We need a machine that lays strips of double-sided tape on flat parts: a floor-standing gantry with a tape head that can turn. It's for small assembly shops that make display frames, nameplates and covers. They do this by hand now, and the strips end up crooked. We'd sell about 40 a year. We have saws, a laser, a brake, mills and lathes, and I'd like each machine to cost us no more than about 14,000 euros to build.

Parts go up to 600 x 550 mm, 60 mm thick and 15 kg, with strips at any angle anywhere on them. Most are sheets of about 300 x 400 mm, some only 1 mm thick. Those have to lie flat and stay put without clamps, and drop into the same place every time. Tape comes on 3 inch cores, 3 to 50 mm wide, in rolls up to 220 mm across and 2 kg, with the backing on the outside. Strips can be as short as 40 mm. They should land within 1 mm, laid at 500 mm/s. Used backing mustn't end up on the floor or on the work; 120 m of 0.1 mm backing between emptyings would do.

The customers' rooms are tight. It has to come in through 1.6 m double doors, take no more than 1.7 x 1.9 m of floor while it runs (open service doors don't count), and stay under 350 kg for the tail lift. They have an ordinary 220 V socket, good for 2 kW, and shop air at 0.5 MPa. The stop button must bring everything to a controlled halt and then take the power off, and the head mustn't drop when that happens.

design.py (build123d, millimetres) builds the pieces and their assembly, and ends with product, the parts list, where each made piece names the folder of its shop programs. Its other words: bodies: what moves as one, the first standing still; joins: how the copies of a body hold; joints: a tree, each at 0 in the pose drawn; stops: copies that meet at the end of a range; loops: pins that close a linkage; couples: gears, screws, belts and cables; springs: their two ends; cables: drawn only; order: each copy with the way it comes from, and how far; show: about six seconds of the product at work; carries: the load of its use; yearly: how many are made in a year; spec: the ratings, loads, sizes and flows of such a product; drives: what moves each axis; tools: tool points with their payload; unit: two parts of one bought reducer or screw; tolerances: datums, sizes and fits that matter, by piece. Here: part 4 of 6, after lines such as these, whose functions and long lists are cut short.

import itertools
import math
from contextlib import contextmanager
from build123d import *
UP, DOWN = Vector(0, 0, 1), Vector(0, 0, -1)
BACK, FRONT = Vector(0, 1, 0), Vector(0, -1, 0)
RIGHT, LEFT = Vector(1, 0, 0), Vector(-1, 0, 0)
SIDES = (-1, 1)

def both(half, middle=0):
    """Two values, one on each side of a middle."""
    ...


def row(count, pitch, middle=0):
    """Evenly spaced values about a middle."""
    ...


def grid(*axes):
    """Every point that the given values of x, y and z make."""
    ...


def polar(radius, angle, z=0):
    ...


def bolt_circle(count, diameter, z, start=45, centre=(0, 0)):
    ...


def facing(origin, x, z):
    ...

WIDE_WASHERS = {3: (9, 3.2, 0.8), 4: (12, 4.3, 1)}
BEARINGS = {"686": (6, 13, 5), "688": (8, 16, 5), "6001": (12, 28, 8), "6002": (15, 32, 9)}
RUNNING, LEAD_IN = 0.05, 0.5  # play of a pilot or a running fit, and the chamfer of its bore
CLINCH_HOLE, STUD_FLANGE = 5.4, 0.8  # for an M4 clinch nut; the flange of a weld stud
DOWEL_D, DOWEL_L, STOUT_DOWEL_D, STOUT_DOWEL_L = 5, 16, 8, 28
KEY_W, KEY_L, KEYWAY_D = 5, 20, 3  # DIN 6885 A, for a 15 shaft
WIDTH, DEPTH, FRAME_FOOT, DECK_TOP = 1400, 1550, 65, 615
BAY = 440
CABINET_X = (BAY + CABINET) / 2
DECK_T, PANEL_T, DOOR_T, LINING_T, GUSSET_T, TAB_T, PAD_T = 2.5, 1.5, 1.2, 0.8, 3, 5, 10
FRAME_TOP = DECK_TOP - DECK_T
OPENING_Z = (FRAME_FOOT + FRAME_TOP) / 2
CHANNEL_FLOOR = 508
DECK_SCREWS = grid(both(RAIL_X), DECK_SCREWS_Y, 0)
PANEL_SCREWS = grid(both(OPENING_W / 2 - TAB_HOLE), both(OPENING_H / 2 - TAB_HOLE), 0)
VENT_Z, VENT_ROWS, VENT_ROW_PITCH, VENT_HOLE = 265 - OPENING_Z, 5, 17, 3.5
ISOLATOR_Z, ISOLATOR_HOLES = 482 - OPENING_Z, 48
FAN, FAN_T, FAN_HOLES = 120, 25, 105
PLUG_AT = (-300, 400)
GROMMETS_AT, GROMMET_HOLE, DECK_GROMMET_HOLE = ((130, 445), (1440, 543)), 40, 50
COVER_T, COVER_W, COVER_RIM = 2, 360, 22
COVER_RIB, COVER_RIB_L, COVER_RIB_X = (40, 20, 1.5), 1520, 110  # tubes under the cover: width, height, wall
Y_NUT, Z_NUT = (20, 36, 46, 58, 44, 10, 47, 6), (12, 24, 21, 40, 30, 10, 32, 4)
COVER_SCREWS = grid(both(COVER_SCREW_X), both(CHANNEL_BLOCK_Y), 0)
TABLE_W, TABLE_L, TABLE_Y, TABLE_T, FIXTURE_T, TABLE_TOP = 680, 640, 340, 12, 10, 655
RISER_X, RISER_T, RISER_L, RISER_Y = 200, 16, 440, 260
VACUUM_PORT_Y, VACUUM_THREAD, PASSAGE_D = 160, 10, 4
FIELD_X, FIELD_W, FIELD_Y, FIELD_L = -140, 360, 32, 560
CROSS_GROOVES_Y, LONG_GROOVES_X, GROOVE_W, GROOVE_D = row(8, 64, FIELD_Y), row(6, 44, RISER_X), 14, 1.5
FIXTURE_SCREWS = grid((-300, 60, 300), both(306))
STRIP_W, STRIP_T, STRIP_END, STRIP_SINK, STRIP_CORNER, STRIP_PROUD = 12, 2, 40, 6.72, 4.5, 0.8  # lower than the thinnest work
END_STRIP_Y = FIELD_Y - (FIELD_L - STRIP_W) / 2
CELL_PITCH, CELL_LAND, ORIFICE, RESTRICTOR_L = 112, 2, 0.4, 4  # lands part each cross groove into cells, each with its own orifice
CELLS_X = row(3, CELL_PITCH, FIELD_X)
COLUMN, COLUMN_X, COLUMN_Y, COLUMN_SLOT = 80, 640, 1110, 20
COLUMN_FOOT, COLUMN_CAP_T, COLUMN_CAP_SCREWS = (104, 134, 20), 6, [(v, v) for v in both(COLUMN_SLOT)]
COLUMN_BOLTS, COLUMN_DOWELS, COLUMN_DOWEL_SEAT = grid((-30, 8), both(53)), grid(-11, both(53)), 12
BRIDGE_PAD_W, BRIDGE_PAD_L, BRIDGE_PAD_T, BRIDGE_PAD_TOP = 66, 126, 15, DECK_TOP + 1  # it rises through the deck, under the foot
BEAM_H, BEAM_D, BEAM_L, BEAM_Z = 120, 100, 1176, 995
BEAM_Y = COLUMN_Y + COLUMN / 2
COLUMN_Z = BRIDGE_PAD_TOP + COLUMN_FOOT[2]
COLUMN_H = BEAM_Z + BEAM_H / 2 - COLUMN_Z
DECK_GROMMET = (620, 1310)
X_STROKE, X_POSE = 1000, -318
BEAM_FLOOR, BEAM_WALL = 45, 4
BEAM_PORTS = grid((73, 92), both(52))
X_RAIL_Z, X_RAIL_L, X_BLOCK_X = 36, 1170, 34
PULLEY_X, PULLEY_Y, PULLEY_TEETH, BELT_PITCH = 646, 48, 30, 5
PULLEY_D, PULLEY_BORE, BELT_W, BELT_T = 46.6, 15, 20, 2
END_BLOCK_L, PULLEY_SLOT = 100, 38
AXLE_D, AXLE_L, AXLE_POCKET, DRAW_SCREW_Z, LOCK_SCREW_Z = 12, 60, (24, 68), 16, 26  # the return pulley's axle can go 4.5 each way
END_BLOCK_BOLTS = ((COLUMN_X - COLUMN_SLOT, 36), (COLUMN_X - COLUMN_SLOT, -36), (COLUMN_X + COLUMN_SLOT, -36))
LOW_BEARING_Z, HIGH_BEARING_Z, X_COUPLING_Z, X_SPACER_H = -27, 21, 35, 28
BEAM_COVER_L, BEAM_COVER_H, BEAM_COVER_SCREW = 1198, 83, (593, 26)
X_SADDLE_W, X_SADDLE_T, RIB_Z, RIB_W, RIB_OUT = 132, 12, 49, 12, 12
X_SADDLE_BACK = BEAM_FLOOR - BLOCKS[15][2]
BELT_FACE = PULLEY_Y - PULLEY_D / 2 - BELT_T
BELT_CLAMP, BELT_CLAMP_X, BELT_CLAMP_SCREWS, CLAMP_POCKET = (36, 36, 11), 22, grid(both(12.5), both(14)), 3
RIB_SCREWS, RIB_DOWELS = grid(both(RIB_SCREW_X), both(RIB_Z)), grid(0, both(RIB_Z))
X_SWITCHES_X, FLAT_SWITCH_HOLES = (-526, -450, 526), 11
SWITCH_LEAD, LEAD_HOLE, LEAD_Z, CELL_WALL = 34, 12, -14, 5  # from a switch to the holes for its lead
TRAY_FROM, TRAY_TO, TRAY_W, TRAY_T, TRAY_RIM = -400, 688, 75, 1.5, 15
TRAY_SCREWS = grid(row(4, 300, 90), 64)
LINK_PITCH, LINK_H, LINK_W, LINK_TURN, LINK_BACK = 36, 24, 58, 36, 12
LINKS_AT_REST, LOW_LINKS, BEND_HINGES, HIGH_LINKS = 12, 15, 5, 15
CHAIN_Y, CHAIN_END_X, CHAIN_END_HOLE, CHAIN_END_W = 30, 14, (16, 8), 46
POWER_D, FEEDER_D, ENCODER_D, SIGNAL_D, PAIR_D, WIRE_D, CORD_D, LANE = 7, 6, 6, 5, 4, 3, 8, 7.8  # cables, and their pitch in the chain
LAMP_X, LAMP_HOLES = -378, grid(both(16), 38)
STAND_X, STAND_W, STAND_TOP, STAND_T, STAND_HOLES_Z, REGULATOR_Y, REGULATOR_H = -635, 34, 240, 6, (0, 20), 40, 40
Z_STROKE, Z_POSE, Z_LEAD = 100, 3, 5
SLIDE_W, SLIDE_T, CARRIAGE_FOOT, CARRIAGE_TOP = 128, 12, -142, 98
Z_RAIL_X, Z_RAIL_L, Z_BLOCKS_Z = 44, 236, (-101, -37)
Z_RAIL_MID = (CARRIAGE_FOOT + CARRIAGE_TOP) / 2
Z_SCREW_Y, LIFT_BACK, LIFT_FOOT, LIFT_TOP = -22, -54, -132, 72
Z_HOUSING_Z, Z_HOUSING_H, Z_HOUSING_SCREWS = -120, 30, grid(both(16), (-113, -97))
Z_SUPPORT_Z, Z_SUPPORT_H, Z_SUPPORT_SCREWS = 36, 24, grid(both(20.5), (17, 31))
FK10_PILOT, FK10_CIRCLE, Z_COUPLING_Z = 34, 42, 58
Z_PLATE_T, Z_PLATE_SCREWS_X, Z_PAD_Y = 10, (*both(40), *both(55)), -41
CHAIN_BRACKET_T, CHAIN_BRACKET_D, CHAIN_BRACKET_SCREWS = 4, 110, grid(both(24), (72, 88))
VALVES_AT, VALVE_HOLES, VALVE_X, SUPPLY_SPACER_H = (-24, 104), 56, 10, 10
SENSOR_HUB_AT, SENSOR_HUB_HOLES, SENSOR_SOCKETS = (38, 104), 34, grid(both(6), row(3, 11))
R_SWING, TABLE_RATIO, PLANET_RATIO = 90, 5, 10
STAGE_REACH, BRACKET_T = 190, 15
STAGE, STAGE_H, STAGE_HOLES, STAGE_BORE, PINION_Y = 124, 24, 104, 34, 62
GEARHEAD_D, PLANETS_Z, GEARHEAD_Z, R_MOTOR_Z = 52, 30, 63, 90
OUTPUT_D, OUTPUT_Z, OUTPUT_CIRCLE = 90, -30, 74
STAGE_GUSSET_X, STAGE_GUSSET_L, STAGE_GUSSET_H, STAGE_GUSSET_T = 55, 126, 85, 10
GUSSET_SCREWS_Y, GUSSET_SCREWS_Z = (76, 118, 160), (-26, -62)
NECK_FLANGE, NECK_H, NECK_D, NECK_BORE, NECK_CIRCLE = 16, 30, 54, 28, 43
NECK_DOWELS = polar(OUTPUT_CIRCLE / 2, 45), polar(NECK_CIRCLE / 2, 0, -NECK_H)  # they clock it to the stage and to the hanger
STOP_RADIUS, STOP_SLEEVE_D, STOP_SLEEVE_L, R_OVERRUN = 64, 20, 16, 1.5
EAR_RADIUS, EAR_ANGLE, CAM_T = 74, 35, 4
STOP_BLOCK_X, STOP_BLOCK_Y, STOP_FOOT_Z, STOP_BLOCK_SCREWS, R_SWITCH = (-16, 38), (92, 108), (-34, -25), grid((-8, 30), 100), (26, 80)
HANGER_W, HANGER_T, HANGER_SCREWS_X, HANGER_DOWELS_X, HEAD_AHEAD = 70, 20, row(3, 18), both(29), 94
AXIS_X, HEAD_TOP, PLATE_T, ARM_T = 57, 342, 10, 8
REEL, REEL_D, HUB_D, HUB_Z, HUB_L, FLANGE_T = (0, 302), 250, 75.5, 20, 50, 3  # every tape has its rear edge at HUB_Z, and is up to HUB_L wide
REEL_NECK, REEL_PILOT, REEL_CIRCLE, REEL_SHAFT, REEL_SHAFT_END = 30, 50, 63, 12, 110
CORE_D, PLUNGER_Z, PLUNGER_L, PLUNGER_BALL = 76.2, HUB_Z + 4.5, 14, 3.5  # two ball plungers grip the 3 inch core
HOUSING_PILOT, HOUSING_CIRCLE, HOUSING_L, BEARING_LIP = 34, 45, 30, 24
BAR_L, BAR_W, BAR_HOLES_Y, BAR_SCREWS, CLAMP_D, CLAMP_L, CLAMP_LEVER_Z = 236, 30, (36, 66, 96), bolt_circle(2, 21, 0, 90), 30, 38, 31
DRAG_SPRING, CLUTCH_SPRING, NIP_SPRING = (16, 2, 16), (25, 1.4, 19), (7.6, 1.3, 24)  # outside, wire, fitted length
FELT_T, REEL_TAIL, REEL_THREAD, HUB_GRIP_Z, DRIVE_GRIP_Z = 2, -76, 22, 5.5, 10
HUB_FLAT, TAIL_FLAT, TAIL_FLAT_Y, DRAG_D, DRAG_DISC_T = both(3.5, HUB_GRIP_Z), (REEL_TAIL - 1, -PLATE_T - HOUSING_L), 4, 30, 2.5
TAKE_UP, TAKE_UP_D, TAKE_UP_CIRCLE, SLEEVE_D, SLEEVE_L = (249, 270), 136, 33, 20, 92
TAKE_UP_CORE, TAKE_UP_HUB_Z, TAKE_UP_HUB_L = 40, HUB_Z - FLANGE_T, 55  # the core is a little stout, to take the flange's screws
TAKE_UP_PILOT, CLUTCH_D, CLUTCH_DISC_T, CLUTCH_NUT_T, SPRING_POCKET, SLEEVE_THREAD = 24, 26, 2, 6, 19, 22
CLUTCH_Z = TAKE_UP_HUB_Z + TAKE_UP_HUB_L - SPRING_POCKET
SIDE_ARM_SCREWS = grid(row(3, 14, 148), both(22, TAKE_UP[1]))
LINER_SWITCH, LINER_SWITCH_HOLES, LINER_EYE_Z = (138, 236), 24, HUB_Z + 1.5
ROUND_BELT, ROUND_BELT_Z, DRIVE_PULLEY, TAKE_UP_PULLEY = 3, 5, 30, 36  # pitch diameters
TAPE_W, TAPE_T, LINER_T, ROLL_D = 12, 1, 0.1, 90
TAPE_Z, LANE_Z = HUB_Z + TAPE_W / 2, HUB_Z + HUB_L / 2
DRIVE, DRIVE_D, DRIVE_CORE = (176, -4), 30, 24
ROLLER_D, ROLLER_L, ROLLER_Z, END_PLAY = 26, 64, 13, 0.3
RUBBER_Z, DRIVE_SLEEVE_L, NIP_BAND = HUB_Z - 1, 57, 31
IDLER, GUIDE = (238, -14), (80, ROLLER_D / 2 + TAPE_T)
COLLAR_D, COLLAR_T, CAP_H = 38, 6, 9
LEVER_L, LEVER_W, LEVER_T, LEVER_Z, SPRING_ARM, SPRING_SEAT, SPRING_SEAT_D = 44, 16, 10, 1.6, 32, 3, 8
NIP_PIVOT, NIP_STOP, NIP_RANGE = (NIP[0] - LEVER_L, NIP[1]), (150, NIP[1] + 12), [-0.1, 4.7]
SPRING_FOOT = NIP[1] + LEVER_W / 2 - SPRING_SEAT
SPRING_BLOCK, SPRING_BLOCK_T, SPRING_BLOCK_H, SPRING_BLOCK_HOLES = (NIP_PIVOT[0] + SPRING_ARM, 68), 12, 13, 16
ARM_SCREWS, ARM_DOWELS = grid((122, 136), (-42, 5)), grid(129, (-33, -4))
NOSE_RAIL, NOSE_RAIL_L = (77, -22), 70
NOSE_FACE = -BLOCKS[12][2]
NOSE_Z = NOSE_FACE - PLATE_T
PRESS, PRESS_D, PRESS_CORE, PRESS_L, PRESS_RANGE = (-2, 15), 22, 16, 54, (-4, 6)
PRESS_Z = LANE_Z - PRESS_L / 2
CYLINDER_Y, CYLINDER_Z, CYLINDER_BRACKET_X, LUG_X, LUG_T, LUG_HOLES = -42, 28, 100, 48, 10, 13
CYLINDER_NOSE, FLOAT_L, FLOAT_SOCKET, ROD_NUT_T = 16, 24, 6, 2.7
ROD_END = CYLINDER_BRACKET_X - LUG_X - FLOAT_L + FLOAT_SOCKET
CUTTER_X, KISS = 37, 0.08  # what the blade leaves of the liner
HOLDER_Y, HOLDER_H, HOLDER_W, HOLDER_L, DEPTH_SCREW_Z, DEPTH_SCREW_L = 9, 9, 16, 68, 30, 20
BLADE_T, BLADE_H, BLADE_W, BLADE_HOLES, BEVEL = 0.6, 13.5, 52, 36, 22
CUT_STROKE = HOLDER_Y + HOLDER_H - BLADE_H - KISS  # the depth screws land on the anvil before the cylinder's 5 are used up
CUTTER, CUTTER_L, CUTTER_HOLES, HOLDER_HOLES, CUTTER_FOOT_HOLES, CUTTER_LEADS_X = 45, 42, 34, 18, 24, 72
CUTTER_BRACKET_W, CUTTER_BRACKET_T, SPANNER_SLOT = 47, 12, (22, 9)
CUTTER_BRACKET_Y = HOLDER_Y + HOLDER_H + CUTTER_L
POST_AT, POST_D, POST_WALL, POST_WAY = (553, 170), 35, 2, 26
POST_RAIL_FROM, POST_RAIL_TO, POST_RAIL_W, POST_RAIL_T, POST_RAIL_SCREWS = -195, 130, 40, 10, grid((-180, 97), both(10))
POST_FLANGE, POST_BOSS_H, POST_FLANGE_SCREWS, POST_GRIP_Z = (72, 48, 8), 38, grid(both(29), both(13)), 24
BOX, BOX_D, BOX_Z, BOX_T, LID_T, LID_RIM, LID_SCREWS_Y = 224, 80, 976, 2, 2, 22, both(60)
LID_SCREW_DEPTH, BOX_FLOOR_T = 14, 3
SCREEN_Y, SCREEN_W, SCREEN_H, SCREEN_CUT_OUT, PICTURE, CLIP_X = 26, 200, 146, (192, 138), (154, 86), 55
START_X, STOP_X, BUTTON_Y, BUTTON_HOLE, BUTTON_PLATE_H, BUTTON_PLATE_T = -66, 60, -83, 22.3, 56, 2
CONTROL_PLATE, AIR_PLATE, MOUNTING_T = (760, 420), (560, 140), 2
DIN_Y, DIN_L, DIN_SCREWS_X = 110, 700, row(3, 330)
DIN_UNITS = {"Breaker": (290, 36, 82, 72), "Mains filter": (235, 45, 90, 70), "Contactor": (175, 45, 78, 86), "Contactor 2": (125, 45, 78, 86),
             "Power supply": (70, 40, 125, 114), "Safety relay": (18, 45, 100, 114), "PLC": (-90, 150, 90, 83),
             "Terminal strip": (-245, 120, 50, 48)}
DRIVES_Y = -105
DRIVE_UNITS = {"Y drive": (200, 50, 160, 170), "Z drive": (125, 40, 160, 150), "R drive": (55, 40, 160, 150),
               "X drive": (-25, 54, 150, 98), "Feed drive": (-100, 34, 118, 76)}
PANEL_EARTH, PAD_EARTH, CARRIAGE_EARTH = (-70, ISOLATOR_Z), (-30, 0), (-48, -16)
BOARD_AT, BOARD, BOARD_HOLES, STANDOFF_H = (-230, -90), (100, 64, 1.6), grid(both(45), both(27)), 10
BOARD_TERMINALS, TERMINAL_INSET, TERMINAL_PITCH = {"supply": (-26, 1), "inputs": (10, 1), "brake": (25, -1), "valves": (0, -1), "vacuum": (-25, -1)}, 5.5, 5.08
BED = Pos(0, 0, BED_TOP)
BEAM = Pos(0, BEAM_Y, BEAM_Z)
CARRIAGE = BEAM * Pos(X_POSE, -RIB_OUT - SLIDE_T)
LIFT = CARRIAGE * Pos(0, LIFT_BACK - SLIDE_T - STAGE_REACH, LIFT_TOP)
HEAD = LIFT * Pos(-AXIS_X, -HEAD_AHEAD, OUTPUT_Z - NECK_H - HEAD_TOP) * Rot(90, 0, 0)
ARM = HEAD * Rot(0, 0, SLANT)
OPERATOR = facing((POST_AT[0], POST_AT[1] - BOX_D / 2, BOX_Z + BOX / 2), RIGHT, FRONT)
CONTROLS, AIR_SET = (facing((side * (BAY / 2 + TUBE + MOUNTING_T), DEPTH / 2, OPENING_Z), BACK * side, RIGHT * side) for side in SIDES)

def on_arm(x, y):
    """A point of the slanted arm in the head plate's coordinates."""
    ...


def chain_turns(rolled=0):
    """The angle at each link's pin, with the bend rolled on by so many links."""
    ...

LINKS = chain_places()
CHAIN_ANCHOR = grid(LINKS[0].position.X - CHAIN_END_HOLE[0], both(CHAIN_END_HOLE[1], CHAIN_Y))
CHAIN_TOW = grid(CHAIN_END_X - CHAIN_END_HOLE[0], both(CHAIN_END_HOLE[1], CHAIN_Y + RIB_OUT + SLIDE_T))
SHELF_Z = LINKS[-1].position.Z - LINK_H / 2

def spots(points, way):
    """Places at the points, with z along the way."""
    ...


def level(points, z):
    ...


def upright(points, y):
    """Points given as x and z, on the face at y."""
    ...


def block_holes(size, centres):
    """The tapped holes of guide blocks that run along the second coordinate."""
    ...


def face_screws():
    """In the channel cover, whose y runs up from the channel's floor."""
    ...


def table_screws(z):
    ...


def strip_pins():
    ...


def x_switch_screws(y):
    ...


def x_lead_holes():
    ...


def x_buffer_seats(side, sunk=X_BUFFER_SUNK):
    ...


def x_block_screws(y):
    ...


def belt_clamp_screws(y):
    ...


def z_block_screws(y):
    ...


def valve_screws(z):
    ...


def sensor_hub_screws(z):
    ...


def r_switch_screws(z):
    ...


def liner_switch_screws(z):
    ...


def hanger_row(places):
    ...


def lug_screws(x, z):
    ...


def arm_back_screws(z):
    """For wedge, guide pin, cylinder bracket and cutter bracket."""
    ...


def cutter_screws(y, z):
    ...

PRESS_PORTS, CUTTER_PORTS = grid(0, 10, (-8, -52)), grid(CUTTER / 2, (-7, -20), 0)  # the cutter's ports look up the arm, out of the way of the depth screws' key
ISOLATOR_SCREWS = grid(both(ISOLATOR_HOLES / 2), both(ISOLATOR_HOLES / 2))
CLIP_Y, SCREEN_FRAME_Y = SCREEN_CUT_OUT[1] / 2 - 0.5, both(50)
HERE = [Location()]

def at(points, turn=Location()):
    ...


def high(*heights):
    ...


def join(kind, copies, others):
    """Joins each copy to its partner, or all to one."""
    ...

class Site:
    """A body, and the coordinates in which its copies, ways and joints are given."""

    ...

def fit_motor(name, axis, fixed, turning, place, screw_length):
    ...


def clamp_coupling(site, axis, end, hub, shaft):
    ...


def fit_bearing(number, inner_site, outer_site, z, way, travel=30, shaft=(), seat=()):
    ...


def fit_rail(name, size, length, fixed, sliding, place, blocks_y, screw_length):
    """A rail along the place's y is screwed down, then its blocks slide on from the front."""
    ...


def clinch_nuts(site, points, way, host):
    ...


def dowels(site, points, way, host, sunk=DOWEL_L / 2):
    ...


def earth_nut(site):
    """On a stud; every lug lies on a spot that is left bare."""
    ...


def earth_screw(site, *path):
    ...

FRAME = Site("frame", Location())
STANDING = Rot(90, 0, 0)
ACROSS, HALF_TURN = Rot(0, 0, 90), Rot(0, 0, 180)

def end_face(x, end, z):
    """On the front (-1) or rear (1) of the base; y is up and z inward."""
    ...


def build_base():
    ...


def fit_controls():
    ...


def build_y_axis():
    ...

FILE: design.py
def close_deck(table):
    for side, piece in zip(SIDES, ("Left deck", "Right deck")):
        top = FRAME.moved(Pos(side * CABINET_X, DEPTH / 2, FRAME_TOP))
        top.put(piece, HERE, UP)
        top.screws(5, 10, level(DECK_SCREWS, DECK_T), UP, "Button")
    FRAME.put("Deck grommet", at(grid(both(DECK_GROMMET[0]), DECK_GROMMET[1], FRAME_TOP)), UP, 20)
    middle = FRAME.moved(Pos(0, DEPTH / 2, DECK_TOP))
    with middle.bench("centre cover", UP):
        cover = middle.put("Centre cover")
        join("weld", middle.put("Cover rib", at(grid(both(COVER_RIB_X), 0, -COVER_T - COVER_RIB[1] / 2)), DOWN), cover)
    middle.screws(5, 10, COVER_SCREWS, UP, "Button")
    for end in SIDES:
        face = end_face(0, end, CHANNEL_FLOOR)
        face.put("Channel cover", HERE, DOWN)
        face.screws(4, 10, face_screws(), DOWN, "Button")
    with table.bench("table", UP):
        table.put("Table plate")
        table.put("Air fitting", spots([(RISER_X, VACUUM_PORT_Y, 0)], DOWN), DOWN, 20)
    table.screws(6, 16, table_screws(TABLE_T - 7), UP)
    top = table.moved(Pos(0, 0, TABLE_T + FIXTURE_T))
    top.put("Fixture plate", high(-FIXTURE_T), UP)
    top.screws(6, 12, level(FIXTURE_SCREWS, -6.5), UP)
    top.put("Restrictor", at(grid(CELLS_X, CROSS_GROOVES_Y, -GROOVE_D - RESTRICTOR_L)), UP, 15)
    top.put("Side strip", at(grid(both(FIELD_W / 2, FIELD_X), FIELD_Y, STRIP_PROUD - STRIP_T), ACROSS), UP)
    top.put("End strip", [Pos(FIELD_X, END_STRIP_Y, STRIP_PROUD - STRIP_T)], UP)
    top.screws(3, 8, level(strip_pins(), STRIP_PROUD), UP, "Countersunk")


def fit_drive_pulley(block):
    pulley = block.spinning("X pulley")
    hub_site, keyway = pulley.moved(Pos(0, 0, X_COUPLING_Z)), KEYWAY_D - PULLEY_BORE / 2
    low, _ = fit_bearing("6001", pulley, block, LOW_BEARING_Z, UP, 100, seat=block.put("Drive block"))
    pulley.put("Pulley", HERE, FRONT, 90)
    with pulley.bench("X pulley shaft", UP):
        shaft = pulley.put("Pulley shaft")
        pulley.put("Key", [facing((0, keyway, 0), UP, FRONT)], FRONT, 20)
        fit_bearing("6002", pulley, block, HIGH_BEARING_Z, UP, 40, shaft)
        hub = hub_site.put("X coupling", HERE, UP)
        clamp_coupling(hub_site, "X", 0, hub, shaft)
    join("press", low, shaft)
    pulley.screws(4, 10, [(0, keyway - KEY_W - 10, 0)], FRONT, "Set")
    block.put("X motor spacer", high(BEAM_H / 2), UP)
    shaft = fit_motor("X", "X", block, pulley, facing((0, 0, BEAM_H / 2 + X_SPACER_H), FRONT, DOWN), 50)
    clamp_coupling(hub_site, "X", 1, hub, shaft)


def fit_return_pulley(block):
    pulley = block.spinning("X return pulley")
    block.put("Return block")
    with block.bench("return pulley", FRONT):
        block.put("Return axle")
        block.step(block.copies("Return hub") + pulley.copies("Return pulley"), UP)
    block.screws(5, 50, grid(BEAM_L / 2 + END_BLOCK_L - PULLEY_X, 0, both(DRAW_SCREW_Z)), RIGHT)
    block.screws(5, 20, grid((AXLE_D - RUNNING) / 2 + 20, 0, both(LOCK_SCREW_Z)), RIGHT, "Set")


def fit_end_blocks(beam):
    for side, name, fit_pulley in zip(SIDES, ("drive block", "return block"), (fit_drive_pulley, fit_return_pulley)):
        block = beam.moved(Pos(side * PULLEY_X, PULLEY_Y))
        with block.bench(name, RIGHT * side):
            fit_pulley(block)
            block.put("X buffer", spots(x_buffer_seats(side), LEFT * side), LEFT * side, 30)
        beam.screws(6, 110, [(side * (BEAM_L / 2 + END_BLOCK_L - 7), y, z) for y, z in BEAM_PORTS], RIGHT * side)


def build_bridge():
    for side in SIDES:
        column = FRAME.moved(Pos(side * COLUMN_X, COLUMN_Y, BRIDGE_PAD_TOP) * Rot(0, 0, 90 - 90 * side))
        with column.bench("left column" if side < 0 else "right column", UP):
            foot = column.put("Column foot")
            column.put("Column", high(COLUMN_FOOT[2]), UP)
            column.screws(8, 30, grid(both(COLUMN_SLOT), both(COLUMN_SLOT), 9), DOWN)
        column.screws(8, 35, level(COLUMN_BOLTS, COLUMN_FOOT[2]), UP)
        pins = column.put("Stout dowel", at(level(COLUMN_DOWELS, -COLUMN_DOWEL_SEAT)), UP)
        for host in (foot, [f"Bridge pad-{SIDES.index(side) + 1}"]):
            join("press", pins, host)
    beam = FRAME.moved(BEAM)
    bolts = [(side * x, z) for x, z in END_BLOCK_BOLTS[::-1] for side in SIDES]
    for point in upright(bolts, 0):
        beam.put("Slot nut", at([point]), UP, 120)
    saddle = beam.joint("X", "slide", "carriage", RIGHT, (X_POSE, X_SADDLE_BACK, 0), range=[-X_STROKE / 2 - X_POSE, X_STROKE / 2 - X_POSE]).moved(Pos(X_POSE, 0))
    with beam.bench("beam", BACK):
        beam.put("Beam")
        beam.put("Lead grommet", spots(grid(x_lead_holes(), BEAM_FLOOR + CELL_WALL, 0), FRONT), FRONT)
        beam.put("Lead grommet", spots(grid(x_lead_holes(), BEAM_D - CELL_WALL, LEAD_Z), BACK), BACK)
        beam.put("Flat switch", [facing((x, BEAM_FLOOR, 0), RIGHT * x, FRONT) for x in X_SWITCHES_X], FRONT)
        beam.screws(3, 12, x_switch_screws(BEAM_FLOOR - 6.5), FRONT)
        for z in both(X_RAIL_Z):
            fit_rail("X", 15, X_RAIL_L, beam, saddle, facing((0, BEAM_FLOOR, z), DOWN, FRONT), both(X_BLOCK_X, X_POSE), 16)
        fit_end_blocks(beam)
        saddle.put("Belt clamp", at(grid(both(BELT_CLAMP_X), BELT_FACE)), FRONT)
        beam.put("X belt", [Pos(0, PULLEY_Y)], in_place="threaded")
        with saddle.bench("X saddle", FRONT):
            dowels(saddle, upright(RIB_DOWELS, -RIB_OUT), FRONT, saddle.put("X saddle"))
        saddle.screws(4, 10, x_block_screws(X_SADDLE_BACK - 6), FRONT)
        saddle.screws(4, 20, belt_clamp_screws(X_SADDLE_BACK - X_SADDLE_T + CLAMP_POCKET), FRONT, "Button")
        beam.put("Beam cover", [Pos(0, COVER_T) * STANDING], FRONT)
        beam.screws(4, 10, grid(both(BEAM_COVER_SCREW[0]), 0, both(BEAM_COVER_SCREW[1])), FRONT, "Button")
    beam.screws(8, 100, upright(bolts, BEAM_D - 11), BACK)
    for place in at(grid(both(COLUMN_X), COLUMN_Y, COLUMN_Z + COLUMN_H)):
        FRAME.put("Column cap", [place], UP, 20)
        FRAME.moved(place).screws(8, 20, level(COLUMN_CAP_SCREWS, COLUMN_CAP_T), UP, "Countersunk")
    beam.put("Chain tray", high(BEAM_H / 2), UP)
    beam.screws(4, 8, level(TRAY_SCREWS, BEAM_H / 2 + TRAY_T), UP, "Button")
    lamp = beam.moved(Pos(LAMP_X, BEAM_D))
    lamp.step(lamp.copies("Signal lamp", [Pos(0, 25)]) + lamp.copies("Lamp lens", [Pos(0, 25, 285)]), BACK)
    lamp.screws(4, 10, upright(LAMP_HOLES, 3), BACK)
    stand = beam.moved(Pos(STAND_X, BEAM_D))
    stand.put("Regulator stand", HERE, BACK)
    stand.screws(5, 12, grid(0, STAND_T, STAND_HOLES_Z), BACK, "Button")
    regulator = stand.moved(Pos(0, REGULATOR_Y, STAND_TOP - STAND_T))
    regulator.put("Press regulator", HERE, DOWN, 30)
    regulator.put("Regulator nut", high(STAND_T), UP, 30)
    regulator.put("Regulator knob", high(24), UP, 30)
    return Site("carriage", CARRIAGE)


def build_z_axis(carriage):
    lift = carriage.joint("Z", "slide", "lift", UP, (0, Z_SCREW_Y, Z_HOUSING_Z), range=[-Z_POSE, Z_STROKE - Z_POSE])
    line, nut_site = carriage.moved(Pos(0, Z_SCREW_Y, Z_SUPPORT_Z)), lift.moved(Pos(0, Z_SCREW_Y, Z_HOUSING_Z))
    screw = line.spinning("Z screw")
    with carriage.bench("carriage plate", FRONT):
        carriage.put("Carriage plate")
        line.put("Z bearing block", HERE, FRONT)
        carriage.screws(4, 16, upright(Z_SUPPORT_SCREWS, SLIDE_T - 4.5), BACK)
    carriage.screws(6, 20, upright(RIB_SCREWS, 6.5), FRONT)
    for x in both(Z_RAIL_X):
        fit_rail("Z", 15, Z_RAIL_L, carriage, lift, Pos(x, 0, Z_RAIL_MID) * STANDING, [z - Z_RAIL_MID for z in Z_BLOCKS_Z], 16)
    rings = screw.copies("Z support bearing")
    line.step(line.copies("Z support") + rings, UP, 90)
    line.screws(4, 20, bolt_circle(4, FK10_CIRCLE, 10), UP)
    with line.bench("Z screw", DOWN, 220):
        shaft = screw.copies("Z ball screw")
        screw.step(shaft + nut_site.copies("Z ball nut"))
        nut_site.put("Z nut housing", HERE, UP, 200)
        nut_site.screws(4, 16, bolt_circle(4, Z_NUT[6], -Z_NUT[5]), DOWN)
    join("press", rings, shaft)  # a push fit, held by the support's lock nut
    hub_site = screw.moved(Pos(0, 0, Z_COUPLING_Z - Z_SUPPORT_Z) * HALF_TURN)
    hub = hub_site.put("Z coupling", HERE, UP)
    clamp_coupling(hub_site, "Z", 0, hub, shaft)
    for piece, z, way, pads in (("Z motor plate", CARRIAGE_TOP, UP, Z_RAIL_X), ("Z stop plate", CARRIAGE_FOOT, DOWN, both(Z_RAIL_X))):
        with carriage.bench(piece, way):
            plate = carriage.put(piece, high(z))
            join("glue", carriage.put("Stop pad", spots(grid(pads, Z_PAD_Y, z), way), -way, 20), plate)
        carriage.screws(5, 20, grid(Z_PLATE_SCREWS_X, SLIDE_T / 2, z + way.Z * Z_PLATE_T), way)
    carriage.put("Z switch", [Pos(-Z_RAIL_X, Z_PAD_Y, CARRIAGE_TOP + Z_PLATE_T)], UP, 25)
    earth_screw(carriage.moved(CARRIAGE_LUG), [0, 0, 40])
    shaft = fit_motor("Z", "Z", carriage, screw, Z_MOTOR, 16)
    clamp_coupling(hub_site, "Z", 1, hub, shaft)
    lift.put("Z spacer", at(grid(both(Z_RAIL_X), 0)), FRONT)
    stage = Site("lift", LIFT)
    with lift.bench("lift plate", FRONT):
        lift.put("Lift plate")
        stage.put("Stage gusset", at(grid(both(STAGE_GUSSET_X), STAGE_REACH)), FRONT)
        stage.screws(5, 16, grid(both(STAGE_GUSSET_X), STAGE_REACH + SLIDE_T - 5.5, GUSSET_SCREWS_Z), BACK)
    lift.screws(4, 35, z_block_screws(LIFT_BACK - SLIDE_T + 7), FRONT)
    lift.screws(5, 16, upright(Z_HOUSING_SCREWS, LIFT_BACK - SLIDE_T + 5.5), FRONT)
    return stage


def lay_chain(carriage):
    carriage.put("Chain bracket", HERE, UP, 140)
    carriage.screws(4, 10, upright(CHAIN_BRACKET_SCREWS, SLIDE_T + CHAIN_BRACKET_T), BACK)
    carriage.put("Valve manifold", [Pos(*VALVES_AT, SHELF_Z)], UP)
    carriage.put("Sensor hub", [Pos(*SENSOR_HUB_AT, SHELF_Z)], UP)
    carriage.screws(4, 16, valve_screws(SHELF_Z + 12) + sensor_hub_screws(SHELF_Z + 12), UP)
    site = FRAME.moved(BEAM)
    anchor = site.put("Chain end", LINKS[:1], UP, 20)
    join("clamp", site.put("Cable clamp", LINKS[:1], UP, 20), anchor)
    site.screws(4, 8, level(CHAIN_ANCHOR, BEAM_H / 2 + TRAY_T + 2.5), UP, "Button")
    for k, (place, turn) in enumerate(zip(LINKS[:-1], chain_turns())):
        if k >= LINKS_AT_REST:
            back = LINK_BACK * (k > LINKS_AT_REST)  # the first lies on the tray
            site = site.joint(f"chain {k}", "hinge", f"chain link {k}", FRONT, tuple(place.position), range=[-back - turn, LINK_TURN - turn], limp=True)
        site.put("Chain link", [place], in_place="opened")  # its cheeks spring over the last link's pins
    tow = Site("carriage", BEAM * LINKS[-1])
    tow.put("Chain link", in_place="opened")
    last = [Pos(LINK_PITCH, 0) * Rot(0, 180, 0)]
    anchor = tow.put("Chain end", last, RIGHT, 40)
    join("clamp", tow.put("Cable clamp", last, DOWN), anchor)
    carriage.screws(4, 8, level(CHAIN_TOW, SHELF_Z + 2.5), UP, "Button")
    return {"between": [site.body, "carriage"], "at": tow.point(0, 0, 0), "axis": [0, 1, 0]}


def build_r_axis(stage):
    head = stage.joint("R", "hinge", "head", UP, (0, 0, -STAGE_H), range=[-R_SWING, R_SWING])
    line = stage.moved(Pos(0, PINION_Y))
    pinion, sun = line.spinning("R pinion"), line.spinning("R rotor")
    stage.put("Stage bracket", HERE, UP)
    stage.screws(6, 30, grid(row(3, 36), STAGE_REACH + SLIDE_T / 2, BRACKET_T), UP)
    stage.screws(5, 25, grid(both(STAGE_GUSSET_X), GUSSET_SCREWS_Y, BRACKET_T), UP)
    stage.step(stage.copies("Stage case") + head.copies("Stage table") + pinion.copies("Stage pinion") + line.copies("Gearhead") + sun.copies("Sun gear"), DOWN, 110)
    stage.screws(6, 30, grid(both(STAGE_HOLES / 2), both(STAGE_HOLES / 2), BRACKET_T), UP)
    sole, instep = STOP_FOOT_Z
    with stage.bench("R stop", DOWN):
        block = stage.put("R stop block")
        pin = stage.put("Stout dowel", [Pos(0, STOP_RADIUS, instep - STOUT_DOWEL_L)], DOWN, 30)
        join("press", pin, block)
        join("glue", stage.put("Stop sleeve", [Pos(0, STOP_RADIUS, instep - STOUT_DOWEL_L + 1)], DOWN, 30), pin)
        stage.put("Flat switch", [facing((*R_SWITCH, sole), FRONT, DOWN)], DOWN)
        stage.screws(3, 12, r_switch_screws(sole - 6.5), DOWN)
    stage.screws(5, 25, level(STOP_BLOCK_SCREWS, BRACKET_T), UP)
    fit_motor("R", "R", stage, sun, R_MOTOR, 12)
    sun.screws(4, 6, [(9.5, 0, R_MOTOR_Z - 10)], RIGHT, "Set")
    neck = head.moved(Pos(0, 0, OUTPUT_Z))
    with neck.bench("neck", DOWN):
        body = neck.put("Neck")
        for point, way in zip(NECK_DOWELS, (UP, DOWN)):
            dowels(neck, [point], way, body)
    neck.put("R cam", high(-NECK_FLANGE - CAM_T), DOWN)
    neck.screws(5, 30, bolt_circle(4, OUTPUT_CIRCLE, -NECK_FLANGE - CAM_T, 0), DOWN, travel=120)
    return head


def fit_roller(site, name, piece, number="688", length=ROLLER_L):
    """A roller with a bearing in each end goes on its pin; it begins at the site's origin."""
    roller = site.spinning(name)
    with roller.bench(name, UP):
        body = roller.put(piece)
        fit_bearing(number, site, roller, 0, DOWN, seat=body)
        fit_bearing(number, site, roller, length - BEARINGS[number][2], UP, seat=body)
        if piece == "Press roller":
            join("glue", roller.put("Press sleeve", high(1), UP), body)
        for z in both((TAPE_W + COLLAR_T) / 2, TAPE_Z - ROLLER_Z) if piece == "Guide roller" else ():
            roller.put("Edge guide", high(z - COLLAR_T / 2), UP)
            roller.screws(3, 6, [(0, COLLAR_D / 2, z)], BACK, "Set")
    return site.moved(Pos(0, 0, length + END_PLAY))


def fit_cap(site):
    site.put("Roller cap", HERE, UP, 20)
    site.screws(4, 12, [(0, 0, CAP_H - 4.5)], UP)


def fit_keeper(site, size=4):
    site.put(f"Wide washer M{size}", HERE, UP, 20)
    site.screws(size, 8, [(0, 0, WIDE_WASHERS[size][2])], UP, "Button")


def fit_supply_reel(plate):
    site = plate.moved(Pos(*REEL))
    reel = site.spinning("supply reel")
    back = -PLATE_T - HOUSING_L
    with site.bench("reel spindle", DOWN, REEL_SHAFT_END + 2 * PLATE_T):
        rear, _ = fit_bearing("6001", reel, site, back + 2, UP, 50, seat=site.put("Reel housing", high(-PLATE_T)))
        site.put("Bearing spacer", high(back + 10), UP)
        with reel.bench("reel shaft", UP, 90):
            shaft = reel.put("Reel shaft")
            fit_bearing("6001", reel, site, -PLATE_T, DOWN, 80, shaft)
        join("press", rear, shaft)
    site.screws(4, 16, bolt_circle(3, HOUSING_CIRCLE, -PLATE_T - 6, 90), DOWN)
    z = back
    for piece, t in (("Drag washer", FELT_T), ("Drag disc", DRAG_DISC_T), ("Drag spring", DRAG_SPRING[2]), ("Washer M10", 2)):
        z -= t
        reel.put(piece, high(z), DOWN, 40)
    reel.put("Lock nut M10", spots([(0, 0, z)], DOWN), DOWN, 25)
    with reel.bench("reel hub", UP, 120):
        reel.put("Reel hub")
        for side in SIDES:
            place = spots([(side * CORE_D / 2, 0, PLUNGER_Z)], RIGHT * side)
            reel.step(reel.copies("Plunger body", place) + reel.copies("Plunger ball", place), RIGHT * side, 20)
        reel.put("Supply flange", high(HUB_Z - FLANGE_T), DOWN)
        washers = bolt_circle(4, REEL_CIRCLE, HUB_Z - FLANGE_T - 0.5)
        reel.put("Wave washer", at(washers), DOWN)
        reel.screws(4, 10, washers, DOWN, "Button")
    reel.screws(4, 8, [(0, REEL_SHAFT / 2 - 1 + 8, HUB_GRIP_Z)], BACK, "Set")
    reel.put("Tape roll", high(HUB_Z), UP, 100)
    front = HUB_Z + TAPE_W
    with reel.bench("reel bar", UP):
        reel.put("Reel bar", high(front))
        reel.put("Reel collar", high(front + FLANGE_T), UP)
        reel.screws(4, 10, level(BAR_SCREWS, front), DOWN, "Button")
    reel.put("Clamp lever", [facing((0, (REEL_SHAFT - RUNNING) / 2, front + FLANGE_T + CLAMP_LEVER_Z), LEFT, BACK)], BACK, 25)


def fit_feed(plate, arm):
    site = arm.moved(Pos(*DRIVE))
    drive = site.joint("feed", "hinge", "drive roller", UP)
    fit_motor("Feed", "feed", arm, drive, FEED_MOTOR, 12)
    with drive.bench("drive roller", UP):
        core = drive.put("Drive roller")
        join("glue", drive.put("Drive sleeve", high(RUBBER_Z), UP), core)
        fit_cap(drive.moved(Pos(0, 0, ROLLER_Z + ROLLER_L)))
    drive.screws(4, 8, [(0, 3.5 + 8, DRIVE_GRIP_Z)], BACK, "Set")

    site = plate.moved(Pos(*TAKE_UP))
    take_up = site.spinning("take-up")
    site.put("Side arm", high(-PLATE_T - ARM_T), DOWN)
    plate.screws(4, 16, level(SIDE_ARM_SCREWS, 0), UP)
    site.put("Take-up pin", high(-PLATE_T), UP)
    site.screws(4, 12, [(0, 0, 4.5 - PLATE_T - ARM_T)], DOWN)
    with take_up.bench("take-up", UP):
        sleeve = take_up.put("Take-up sleeve")
        fit_bearing("688", site, take_up, 1, DOWN, seat=sleeve)
        fit_bearing("688", site, take_up, SLEEVE_L - 4, UP, seat=sleeve)
    plate.put("Round belt", [facing((*on_arm(*DRIVE), ROUND_BELT_Z), Vector(TAKE_UP) - Vector(on_arm(*DRIVE)), UP)], in_place="wound")  # stretched on
    plate.put("Liner switch", [Pos(*LINER_SWITCH)], UP)
    plate.screws(3, 10, liner_switch_screws(3), UP)
    fit_keeper(site.moved(Pos(0, 0, 1 + SLEEVE_L + END_PLAY)))
    fit_clutch(take_up)

    site = arm.moved(Pos(*IDLER))
    site.put("Idler pin", HERE, UP)
    site.screws(4, 20, [(0, 0, -PLATE_T)], DOWN)
    fit_keeper(fit_roller(site.moved(Pos(0, 0, ROLLER_Z)), "idler", "Guide roller"))


def fit_clutch(sleeve):
    """The hub slips on the overdriven sleeve between two felts; disc, spring and nuts all turn with the sleeve."""
    felt = sleeve.put("Clutch washer", high(TAKE_UP_HUB_Z - FELT_T), UP, 90)
    hub = sleeve.moved(Pos(0, 0, TAKE_UP_HUB_Z)).joint("clutch", "hinge", "take-up hub", UP, holds_by=[*felt, "Take-up hub-1"])
    with hub.bench("take-up hub", UP):
        core = hub.put("Take-up hub")
        hub.put("Take-up flange", HERE, DOWN)
        hub.screws(3, 10, bolt_circle(3, TAKE_UP_CIRCLE, 0, 30), DOWN, "Button")
    z = CLUTCH_Z
    for piece, t in (("Clutch washer", FELT_T), ("Clutch disc", CLUTCH_DISC_T), ("Clutch spring", CLUTCH_SPRING[2]), *[("Clutch nut", CLUTCH_NUT_T)] * 2):
        sleeve.put(piece, high(z), UP)
        z += t
    join("clamp", hub.put("Liner clip", high(FLANGE_T + 1), UP), core)


def fit_nip(arm):
    pivot = arm.moved(Pos(*NIP_PIVOT))
    lever = pivot.joint("nip", "hinge", "nip lever", UP, (0, 0, LEVER_Z + LEVER_T / 2), range=NIP_RANGE).moved(Pos(0, 0, LEVER_Z))
    join("press", arm.put("Stop pin", [Pos(*NIP_STOP, -PLATE_T - 3)], UP), ["Head plate-1"])
    pivot.put("Washer M8", HERE, UP)
    with lever.bench("nip lever", UP):
        lever.put("Nip lever")
        lever.put("Roller pin", [Pos(LEVER_L, 0, LEVER_T)], UP)
        lever.screws(4, 16, [(LEVER_L, 0, 4.5)], DOWN)
        fit_cap(fit_roller(lever.moved(Pos(LEVER_L, 0, LEVER_T + ROLLER_Z - PLATE_T)), "nip roller", "Nip roller"))
    pivot.put("Shoulder screw", HERE, UP, 30)
    spring = arm.moved(NIP_SPRING_LINE)
    spring.put("Nip spring", HERE, UP, 20)
    with spring.bench("spring block", UP, 20):
        arm.put("Spring block", [Pos(*SPRING_BLOCK)])
        spring.put("Spring screw", high(SPRING_BLOCK[1] + SPRING_BLOCK_T / 2 - SPRING_FOOT), UP)
        spring.put("Lock nut M4", high(NIP_SPRING[2] + 0.8), DOWN, 25)
        spring.put("Washer M4", high(NIP_SPRING[2]), DOWN, 25)
    arm.screws(3, 16, grid(both(SPRING_BLOCK_HOLES / 2, SPRING_BLOCK[0]), SPRING_BLOCK[1], SPRING_BLOCK_H - 4), UP)


def fit_throttles(cylinder, ports, way, outlet):
    cylinder.put("Speed controller", [facing(port, outlet, way) for port in ports], way, 20)


def fit_cutter(arm):
    blade = arm.joint("cut", "slide", "blade", FRONT, tuple(CUTTER_CYLINDER.position), range=[0, CUT_STROKE])
    cylinder, holder = arm.moved(CUTTER_CYLINDER), blade.moved(Pos(CUTTER_X, HOLDER_Y, LANE_Z))
    with arm.bench("cutter", UP):
        cylinder.step(cylinder.copies("Cutter cylinder") + blade.copies("Cutter rod", [CUTTER_CYLINDER]))
        cylinder.put("Cutter bracket", high(PLATE_T - LANE_Z), BACK)
        cylinder.screws(6, 20, cutter_screws(CUTTER_BRACKET_T, 0), BACK)
        fit_throttles(cylinder, CUTTER_PORTS, RIGHT, DOWN)
        with holder.bench("blade holder", FRONT):
            holder.put("Blade holder")
            holder.put("Depth screw", spots(grid(0, CUT_STROKE + DEPTH_SCREW_L - HOLDER_Y, both(DEPTH_SCREW_Z)), BACK), BACK, 25)
            holder.put("Depth nut", spots(grid(0, HOLDER_H, both(DEPTH_SCREW_Z)), BACK), BACK, 15)
        holder.screws(4, 10, grid(0, 4.5, both(HOLDER_HOLES / 2)), FRONT)
        holder.put("Blade", [facing((-HOLDER_W / 2, HOLDER_H - BLADE_H, 0), UP, LEFT)], LEFT, 20)
        holder.screws(3, 8, grid(-HOLDER_W / 2 - BLADE_T, HOLDER_H / 2, both(BLADE_HOLES / 2)), LEFT, "Button")

def fit_slanted_arm(arm):
    nose = arm.joint("press", "slide", "nose", RIGHT, (*NOSE_RAIL, NOSE_FACE / 2), range=list(PRESS_RANGE))
    cylinder, piston = arm.moved(PRESS_CYLINDER), nose.moved(PRESS_CYLINDER)
    dowels(arm, level(ARM_DOWELS, 0), UP, ["Head plate-1"])
    with arm.bench("slanted arm", UP):
        arm.put("Slanted arm")
        arm.put("Peel wedge", high(PLATE_T), UP)
        arm.put("Roller pin", [Pos(*GUIDE, PLATE_T)], UP)
        fit_cutter(arm)
        with arm.bench("press cylinder", UP):
            arm.put("Cylinder bracket", [Pos(CYLINDER_BRACKET_X, CYLINDER_Y, PLATE_T)])
            cylinder.step(cylinder.copies("Press cylinder") + piston.copies("Press rod"), DOWN)
            cylinder.put("Cylinder nut", high(LUG_T), UP, 40)
            fit_throttles(cylinder, PRESS_PORTS, BACK, RIGHT)
            piston.put("Rod nut", high(ROD_END - FLOAT_SOCKET - ROD_NUT_T), UP, 20)
            nose.put("Floating joint", spots([(LUG_X + LUG_T / 2, CYLINDER_Y, CYLINDER_Z)], RIGHT), LEFT, 20)
            nose.put("Rod lug", [Pos(LUG_X, CYLINDER_Y, NOSE_FACE)], LEFT, 20)
        arm.screws(4, 16, arm_back_screws(4.5), DOWN)
        fit_rail("Nose", 12, NOSE_RAIL_L, arm, nose, facing((*NOSE_RAIL, 0), FRONT, DOWN), [0], 10)
        with nose.bench("nose", DOWN, 120):
            plate = nose.put("Nose plate", high(NOSE_Z))
            join("press", nose.put("Press pin", [Pos(*PRESS)], UP), plate)
        nose.screws(3, 10, level(block_holes(12, [NOSE_RAIL]), NOSE_Z + 3.2), DOWN)
        nose.screws(4, 16, lug_screws(LUG_X, NOSE_Z + 4.5), DOWN)
        fit_keeper(fit_roller(nose.moved(Pos(*PRESS, PRESS_Z)), "press roller", "Press roller", "686", PRESS_L), 3)
        fit_cap(fit_roller(arm.moved(Pos(*GUIDE, ROLLER_Z)), "guide roller", "Guide roller"))
    arm.screws(5, 20, level(ARM_SCREWS, -PLATE_T), DOWN)


def build_head(head):
    plate, arm = Site("head", HEAD), Site("head", ARM)
    with head.bench("tape head", path=[[0, 0, -10], [0, -300, 0]]):
        plate.put("Head plate")
        with head.bench("hanger", BACK):
            dowels(plate, level(hanger_row(HANGER_DOWELS_X), -PLATE_T), UP, head.put("Hanger", high(OUTPUT_Z - NECK_H)))
        plate.screws(6, 20, hanger_row(HANGER_SCREWS_X), UP)
        fit_slanted_arm(arm)
        fit_feed(plate, arm)
        fit_nip(arm)
        fit_supply_reel(plate)
    head.screws(5, 30, bolt_circle(4, NECK_CIRCLE, OUTPUT_Z - NECK_H - HANGER_T), DOWN)


def build_operator_box():
    foot = FRAME.moved(Pos(*POST_AT, DECK_TOP + POST_RAIL_T))
    top = FRAME.moved(Pos(*POST_AT, BOX_Z) * Rot(0, 180, 0))
    box = FRAME.moved(OPERATOR)
    grips = grid(0, -POST_D / 2 - 8, both(7, POST_GRIP_Z))
    foot.put("Post base", high(-POST_RAIL_T), UP)
    foot.screws(5, 16, level(POST_RAIL_SCREWS, -3), UP, "Button")
    foot.put("Post flange", HERE, UP)
    foot.screws(5, 16, level(POST_FLANGE_SCREWS, POST_FLANGE[2]), UP)
    foot.put("Operator post", HERE, UP)
    foot.screws(6, 8, grips, FRONT, "Set")
    with FRAME.bench("operator box", UP):
        shell = box.put("Operator box")
        join("weld", box.step(top.copies("Box floor", high(-BOX_T - BOX_FLOOR_T)), DOWN, 90), shell)
        top.put("Box grommet", high(-BOX_T - BOX_FLOOR_T), UP, 20)
        top.put("Post flange", HERE, UP)
        top.screws(5, 20, level(POST_FLANGE_SCREWS, POST_FLANGE[2]), UP)
        top.put("Nut M5", spots(level(POST_FLANGE_SCREWS, -BOX_T - BOX_FLOOR_T), DOWN), DOWN, 15)
        screen = box.moved(Pos(0, SCREEN_Y))
        panel, glass = screen.copies("Touch panel"), screen.copies("Screen frame") + screen.copies("Screen")
        screen.step(panel + glass, UP)
        join("glue", glass, panel)
        for edge in (screen, screen.moved(HALF_TURN)):
            join("clamp", edge.put("Panel clip", at(grid(both(CLIP_X), CLIP_Y, -BOX_T)), path=[edge.way(BACK * 5), edge.way(DOWN * 100)]), panel)
        box.put("Button plate", [Pos(0, BUTTON_Y)], UP)
        for name, x in (("Start", START_X), ("Stop", STOP_X)):
            button = box.moved(Pos(x, BUTTON_Y, BUTTON_PLATE_T))
            button.step(button.copies(f"{name} button") + button.copies(f"{name} head", high(8)), UP)
            button.put("Button nut", high(-BUTTON_PLATE_T - BOX_T - 5), DOWN, 90)
        with box.bench("box lid", DOWN):
            lid = box.put("Box lid", high(-BOX_D))
            for side in SIDES:
                clinch_nuts(box, grid(side * (BOX / 2 - BOX_T - LID_T), LID_SCREWS_Y, LID_SCREW_DEPTH - BOX_D), LEFT * side, lid)
        for side in SIDES:
            box.screws(4, 8, grid(side * BOX / 2, LID_SCREWS_Y, LID_SCREW_DEPTH - BOX_D), RIGHT * side, "Button")
    top.screws(6, 8, grips, FRONT, "Set")


def close_panels():
    for side, end in grid(SIDES, SIDES):
        face = end_face(side * CABINET_X, end, OPENING_Z)
        if side > 0 or end > 0:
            face.put("Plain panel" if side > 0 else "Vent panel", HERE, DOWN)
        else:
            with face.bench("switch panel", DOWN):
                panel = face.put("Switch panel")
                studs = grid(both(FAN_HOLES / 2), both(FAN_HOLES / 2, VENT_Z))
                join("press", face.put("Stud", at(studs), DOWN), panel)
                join("weld", face.put("Weld stud", [PANEL_LUG], UP), panel)
                earth_nut(face.moved(PANEL_LUG))
                face.put("Fan", [Pos(0, VENT_Z, PANEL_T)], UP)
                face.put("Nut M4", at(level(studs, PANEL_T + FAN_T)), UP, 20)
                face.put("Isolator", [Pos(0, ISOLATOR_Z, PANEL_T)], UP)
                outside = face.moved(Pos(0, ISOLATOR_Z) * Rot(0, 180, 0))
                outside.put("Isolator plate", HERE, UP)
                outside.screws(4, 16, level(ISOLATOR_SCREWS, 6), UP, "Button")
                outside.put("Isolator knob", HERE, UP)
        face.screws(5, 10, PANEL_SCREWS, DOWN, "Button")
    FRAME.put("Mains plug", [Pos(*PLUG_AT) * ACROSS], FRONT, 400)


Z_MOTOR = facing((0, Z_SCREW_Y, CARRIAGE_TOP + Z_PLATE_T), FRONT, DOWN)
R_MOTOR = facing((0, PINION_Y, R_MOTOR_Z), BACK, DOWN)
PANEL_LUG = facing((*PANEL_EARTH, PANEL_T + STUD_FLANGE), FRONT, UP)
FRAME_LUG = facing((-COLUMN_X - PAD_EARTH[0], COLUMN_Y, BRIDGE_PAD_TOP - BRIDGE_PAD_T), FRONT, DOWN)
CARRIAGE_LUG = facing((*CARRIAGE_EARTH, CARRIAGE_TOP + Z_PLATE_T), LEFT, UP)
FEED_MOTOR = Pos(*DRIVE, -PLATE_T)
PRESS_CYLINDER = facing((CYLINDER_BRACKET_X + LUG_T / 2, CYLINDER_Y, CYLINDER_Z), DOWN, LEFT)
CUTTER_CYLINDER = Pos(CUTTER_X, CUTTER_BRACKET_Y, LANE_Z)
NIP_SPRING_LINE = facing((SPRING_BLOCK[0], SPRING_FOOT, LEVER_Z + LEVER_T / 2), RIGHT, BACK)

build_base()
fit_controls()
close_deck(build_y_axis())
ON_CARRIAGE = build_bridge()
ON_LIFT = build_z_axis(ON_CARRIAGE)
CHAIN_LOOP = lay_chain(ON_CARRIAGE)
build_head(build_r_axis(ON_LIFT))
build_operator_box()
close_panels()


# ================================================================ cables, hoses and tape
# The ties that hold the bundles to frame, column and beam are left off
CABLES = []
SHEATH, GREY, HOSE, CLEAR_HOSE = "black rubber", "grey rubber", "black plastic", "#d5d8da plastic"
LIVE, NEUTRAL, EARTH, PLUS = "#6b4226 plastic", "#2458b8 plastic", "#8fb820 plastic", "#c02020 plastic"
ON_PLATE, ON_AIR, ON_BED, ON_BEAM = (FRAME.moved(place) for place in (CONTROLS, AIR_SET, BED, BEAM))
ON_HEAD, ON_ARM, ON_NOSE = Site("head", HEAD), Site("head", ARM), Site("nose", ARM)
(FRONT_WAY_Y, FRONT_WAY_Z), (REAR_WAY_Y, REAR_WAY_Z) = GROMMETS_AT
TRUNK_X, TRUNK_Y, TRUNK_TURN_X, CHAIN_Z = -DECK_GROMMET[0], DECK_GROMMET[1] - BEAM_Y, -540, LINKS[0].position.Z
# on the control plate: from a unit, so far from its middle, to another; diameter, colour, height of the run, distance from the plate
WIRING = [
    ("Breaker", -10, "Mains filter", 15, WIRE_D, LIVE, 180, 30), ("Breaker", 10, "Mains filter", 5, WIRE_D, NEUTRAL, 186, 30),
    ("Mains filter", -15, "Contactor", 15, WIRE_D, LIVE, 180, 30), ("Mains filter", -5, "Contactor", 5, WIRE_D, NEUTRAL, 186, 30),
    ("Mains filter", -15, "Power supply", 15, WIRE_D, LIVE, 188, 40), ("Mains filter", -5, "Power supply", 5, WIRE_D, NEUTRAL, 194, 40),
    ("Power supply", -15, "Terminal strip", 5, WIRE_D, PLUS, 190, 12), ("Power supply", -5, "Terminal strip", -5, WIRE_D, NEUTRAL, 196, 12),
    ("Terminal strip", 45, "PLC", -60, PAIR_D, GREY, 176, 22), ("Terminal strip", 25, "Safety relay", 0, PAIR_D, GREY, 186, 22),
    ("Safety relay", -7, "PLC", 60, PAIR_D, GREY, 178, 22),
    ("Safety relay", 7, "Contactor", -15, PAIR_D, GREY, 192, 22), ("Safety relay", 15, "Contactor 2", -15, PAIR_D, GREY, 186, 22),
    ("Contactor", -15, "Contactor 2", 15, WIRE_D, LIVE, 170, 30), ("Contactor", -5, "Contactor 2", 5, WIRE_D, NEUTRAL, 176, 30),
    ("Contactor 2", 17, "Y drive", -8, FEEDER_D, SHEATH, 20, 30), ("Contactor 2", 6, "Z drive", 6, FEEDER_D, SHEATH, 14, 20),
    ("Contactor 2", -6, "R drive", 5, FEEDER_D, SHEATH, 22, 20), ("Contactor 2", -17, "X drive", 10, FEEDER_D, SHEATH, 30, 20),
    ("Safety relay", 15, "Y drive", 0, PAIR_D, GREY, 30, 70), ("Safety relay", 7, "Z drive", 0, PAIR_D, GREY, 22, 70),
    ("Safety relay", -1, "R drive", 0, PAIR_D, GREY, 14, 70), ("Safety relay", -9, "X drive", 0, PAIR_D, GREY, 14, 70),
    ("PLC", 65, "Y drive", -18, PAIR_D, GREY, 30, 55), ("PLC", 55, "Z drive", -10, PAIR_D, GREY, 22, 55), ("PLC", 45, "R drive", -10, PAIR_D, GREY, 14, 55),
    ("PLC", 15, "X drive", -10, PAIR_D, GREY, 6, 55), ("PLC", -10, "Feed drive", 0, PAIR_D, GREY, 6, 55), ("Safety relay", -7, "Feed drive", -8, PAIR_D, GREY, 38, 34),
]


def headings(points):
    return [(b - a).normalized() for a, b in zip(points, points[1:])]


def lane(corners, offset):
    """The way of one cable in a bundle, which starts so far beside the bundle's middle."""
    points = [Vector(corner) for corner in corners]
    ways, beside = headings(points), [points[0] + Vector(offset)]
    for corner, before, after in zip(points[1:], ways, ways[1:] + ways[-1:]):
        beside.append(beside[-1] + before * ((corner - beside[-1]).dot(before + after) / before.dot(before + after)))
    return beside


def waypoint(body, point, way):
    return [body, *([round(v, 3) for v in vector] for vector in (point, way))]


def course(d, path, radius=0):
    """A cable runs straight from corner to corner on each body, and hangs free from one body to the next."""
    through = []
    for body, corners in itertools.groupby(path, key=lambda corner: corner[0]):
        points = [point for _, point in corners]
        ways = headings(points)
        marks = [(points[0], ways[0])]
        for corner, before, after in zip(points[1:], ways, ways[1:]):
            reach = (radius or 3.3 * d) * math.tan(math.radians(before.get_angle(after)) / 2)
            marks += [(corner - before * reach, before), (corner + after * reach, after)] if reach > 1 else [(corner, (before + after).normalized())]
        through += [waypoint(body, *mark) for mark in (*marks, (points[-1], ways[-1]))]
    return through


def lay(d, finish, path, radius=0):
    CABLES.append({"d": d, "finish": finish, "through": course(d, path, radius)})


def terminal(unit, k, end=-1):
    """The k-th screw terminal in a unit's lower or upper row."""
    x, width, height, depth = DIN_UNITS[unit]
    return (x + row(width // 11, 10)[k], DIN_Y + end * (height / 2 - 7), depth - 17)


def socket(axis, encoder):
    unit = f"{axis} drive"
    x, _, height, depth = DRIVE_UNITS[unit]
    return (x, DRIVES_Y - height / 3 * (not encoder) + row(5, 5.5)[list(DRIVE_UNITS).index(unit)], depth)


def from_board(name, run, pin=0):
    """From one of the board's terminals, so many pins from its middle, along the plate."""
    x, side = BOARD_TERMINALS[name]
    x, y, z = BOARD_AT[0] + x + pin * TERMINAL_PITCH, BOARD_AT[1] + side * (BOARD[1] / 2 - TERMINAL_INSET), STANDOFF_H - MOUNTING_T + BOARD[2] + 2.6
    return [(x, y, z), (x, y + side * run, z)]


def from_lug(x=0, y=0, run=60):
    return grid((x + 16, x + run), y, 2.5)


def out_to(start, x):
    """From the control plate straight out into the cabinet."""
    path = ON_PLATE.path(*start)
    return path + FRAME.path((x, path[-1][1].Y, path[-1][1].Z))


def up_the_trunk(start, dx, dy):
    """To the foot of a lane through the left deck's grommet."""
    path = out_to(start, TRUNK_X + dx)
    return path + FRAME.path((TRUNK_X + dx, DECK_GROMMET[1] + dy, path[-1][1].Z + 2 * dy))


def into_channel(start, x, dy, dz):
    path = out_to(start, x)
    return path + FRAME.path((x, REAR_WAY_Y + dy, path[-1][1].Z), *grid((x, 30 - BAY / 2), REAR_WAY_Y + dy, REAR_WAY_Z + dz))


def across_tunnel(start, x, dy, dz, end_x):
    return out_to(start, x) + FRAME.path(*grid((x, end_x), FRONT_WAY_Y + dy, FRONT_WAY_Z + dz))


def through_chain(column, tier):
    """Six columns in two tiers; the upper tier is the lower one at the carriage."""
    bodies = ["frame"] * LINKS_AT_REST + [f"chain link {k}" for k in range(LINKS_AT_REST, len(LINKS) - 1)] + ["carriage"]
    inside = grid(both(5, LINK_PITCH / 2), column * LANE, tier * LANE / 2)
    return [corner for k in range(LINKS_AT_REST - 1, len(LINKS)) for corner in Site(bodies[k], BEAM * LINKS[k]).path(*inside)]


def off_chain(column, tier, x):
    return (x, CHAIN_Y + RIB_OUT + SLIDE_T + column * LANE, SHELF_Z + (LINK_H - tier * LANE) / 2)


def to_carriage(start, column, tier):
    dx, dy = -tier * LANE / 2, (column + 0.5) * LANE
    trunk = [(TRUNK_X, TRUNK_Y, 0), *grid((TRUNK_X, TRUNK_TURN_X), TRUNK_Y, CHAIN_Z), *grid((TRUNK_TURN_X, TRAY_FROM), CHAIN_Y - LANE / 2, CHAIN_Z)]
    return up_the_trunk(start, dx, dy) + ON_BEAM.path(*lane(trunk, (dx, dy, 0))) + through_chain(column, tier)


def into_head(k):
    """Eight lanes round a ninth, over the lift and down the stage's bore, where they twist."""
    x, y, _ = polar(9 * (k < 8), 45 * k)
    over = lane([(0, 0, 20), (0, 0, 62), (56, 26, 62), (56, 135, 80)], (x, y, 0))
    return ON_LIFT.path(*over[::-1]) + Site("head", LIFT).path(*grid(x, y, (OUTPUT_Z - NECK_H - HANGER_T, -108)))
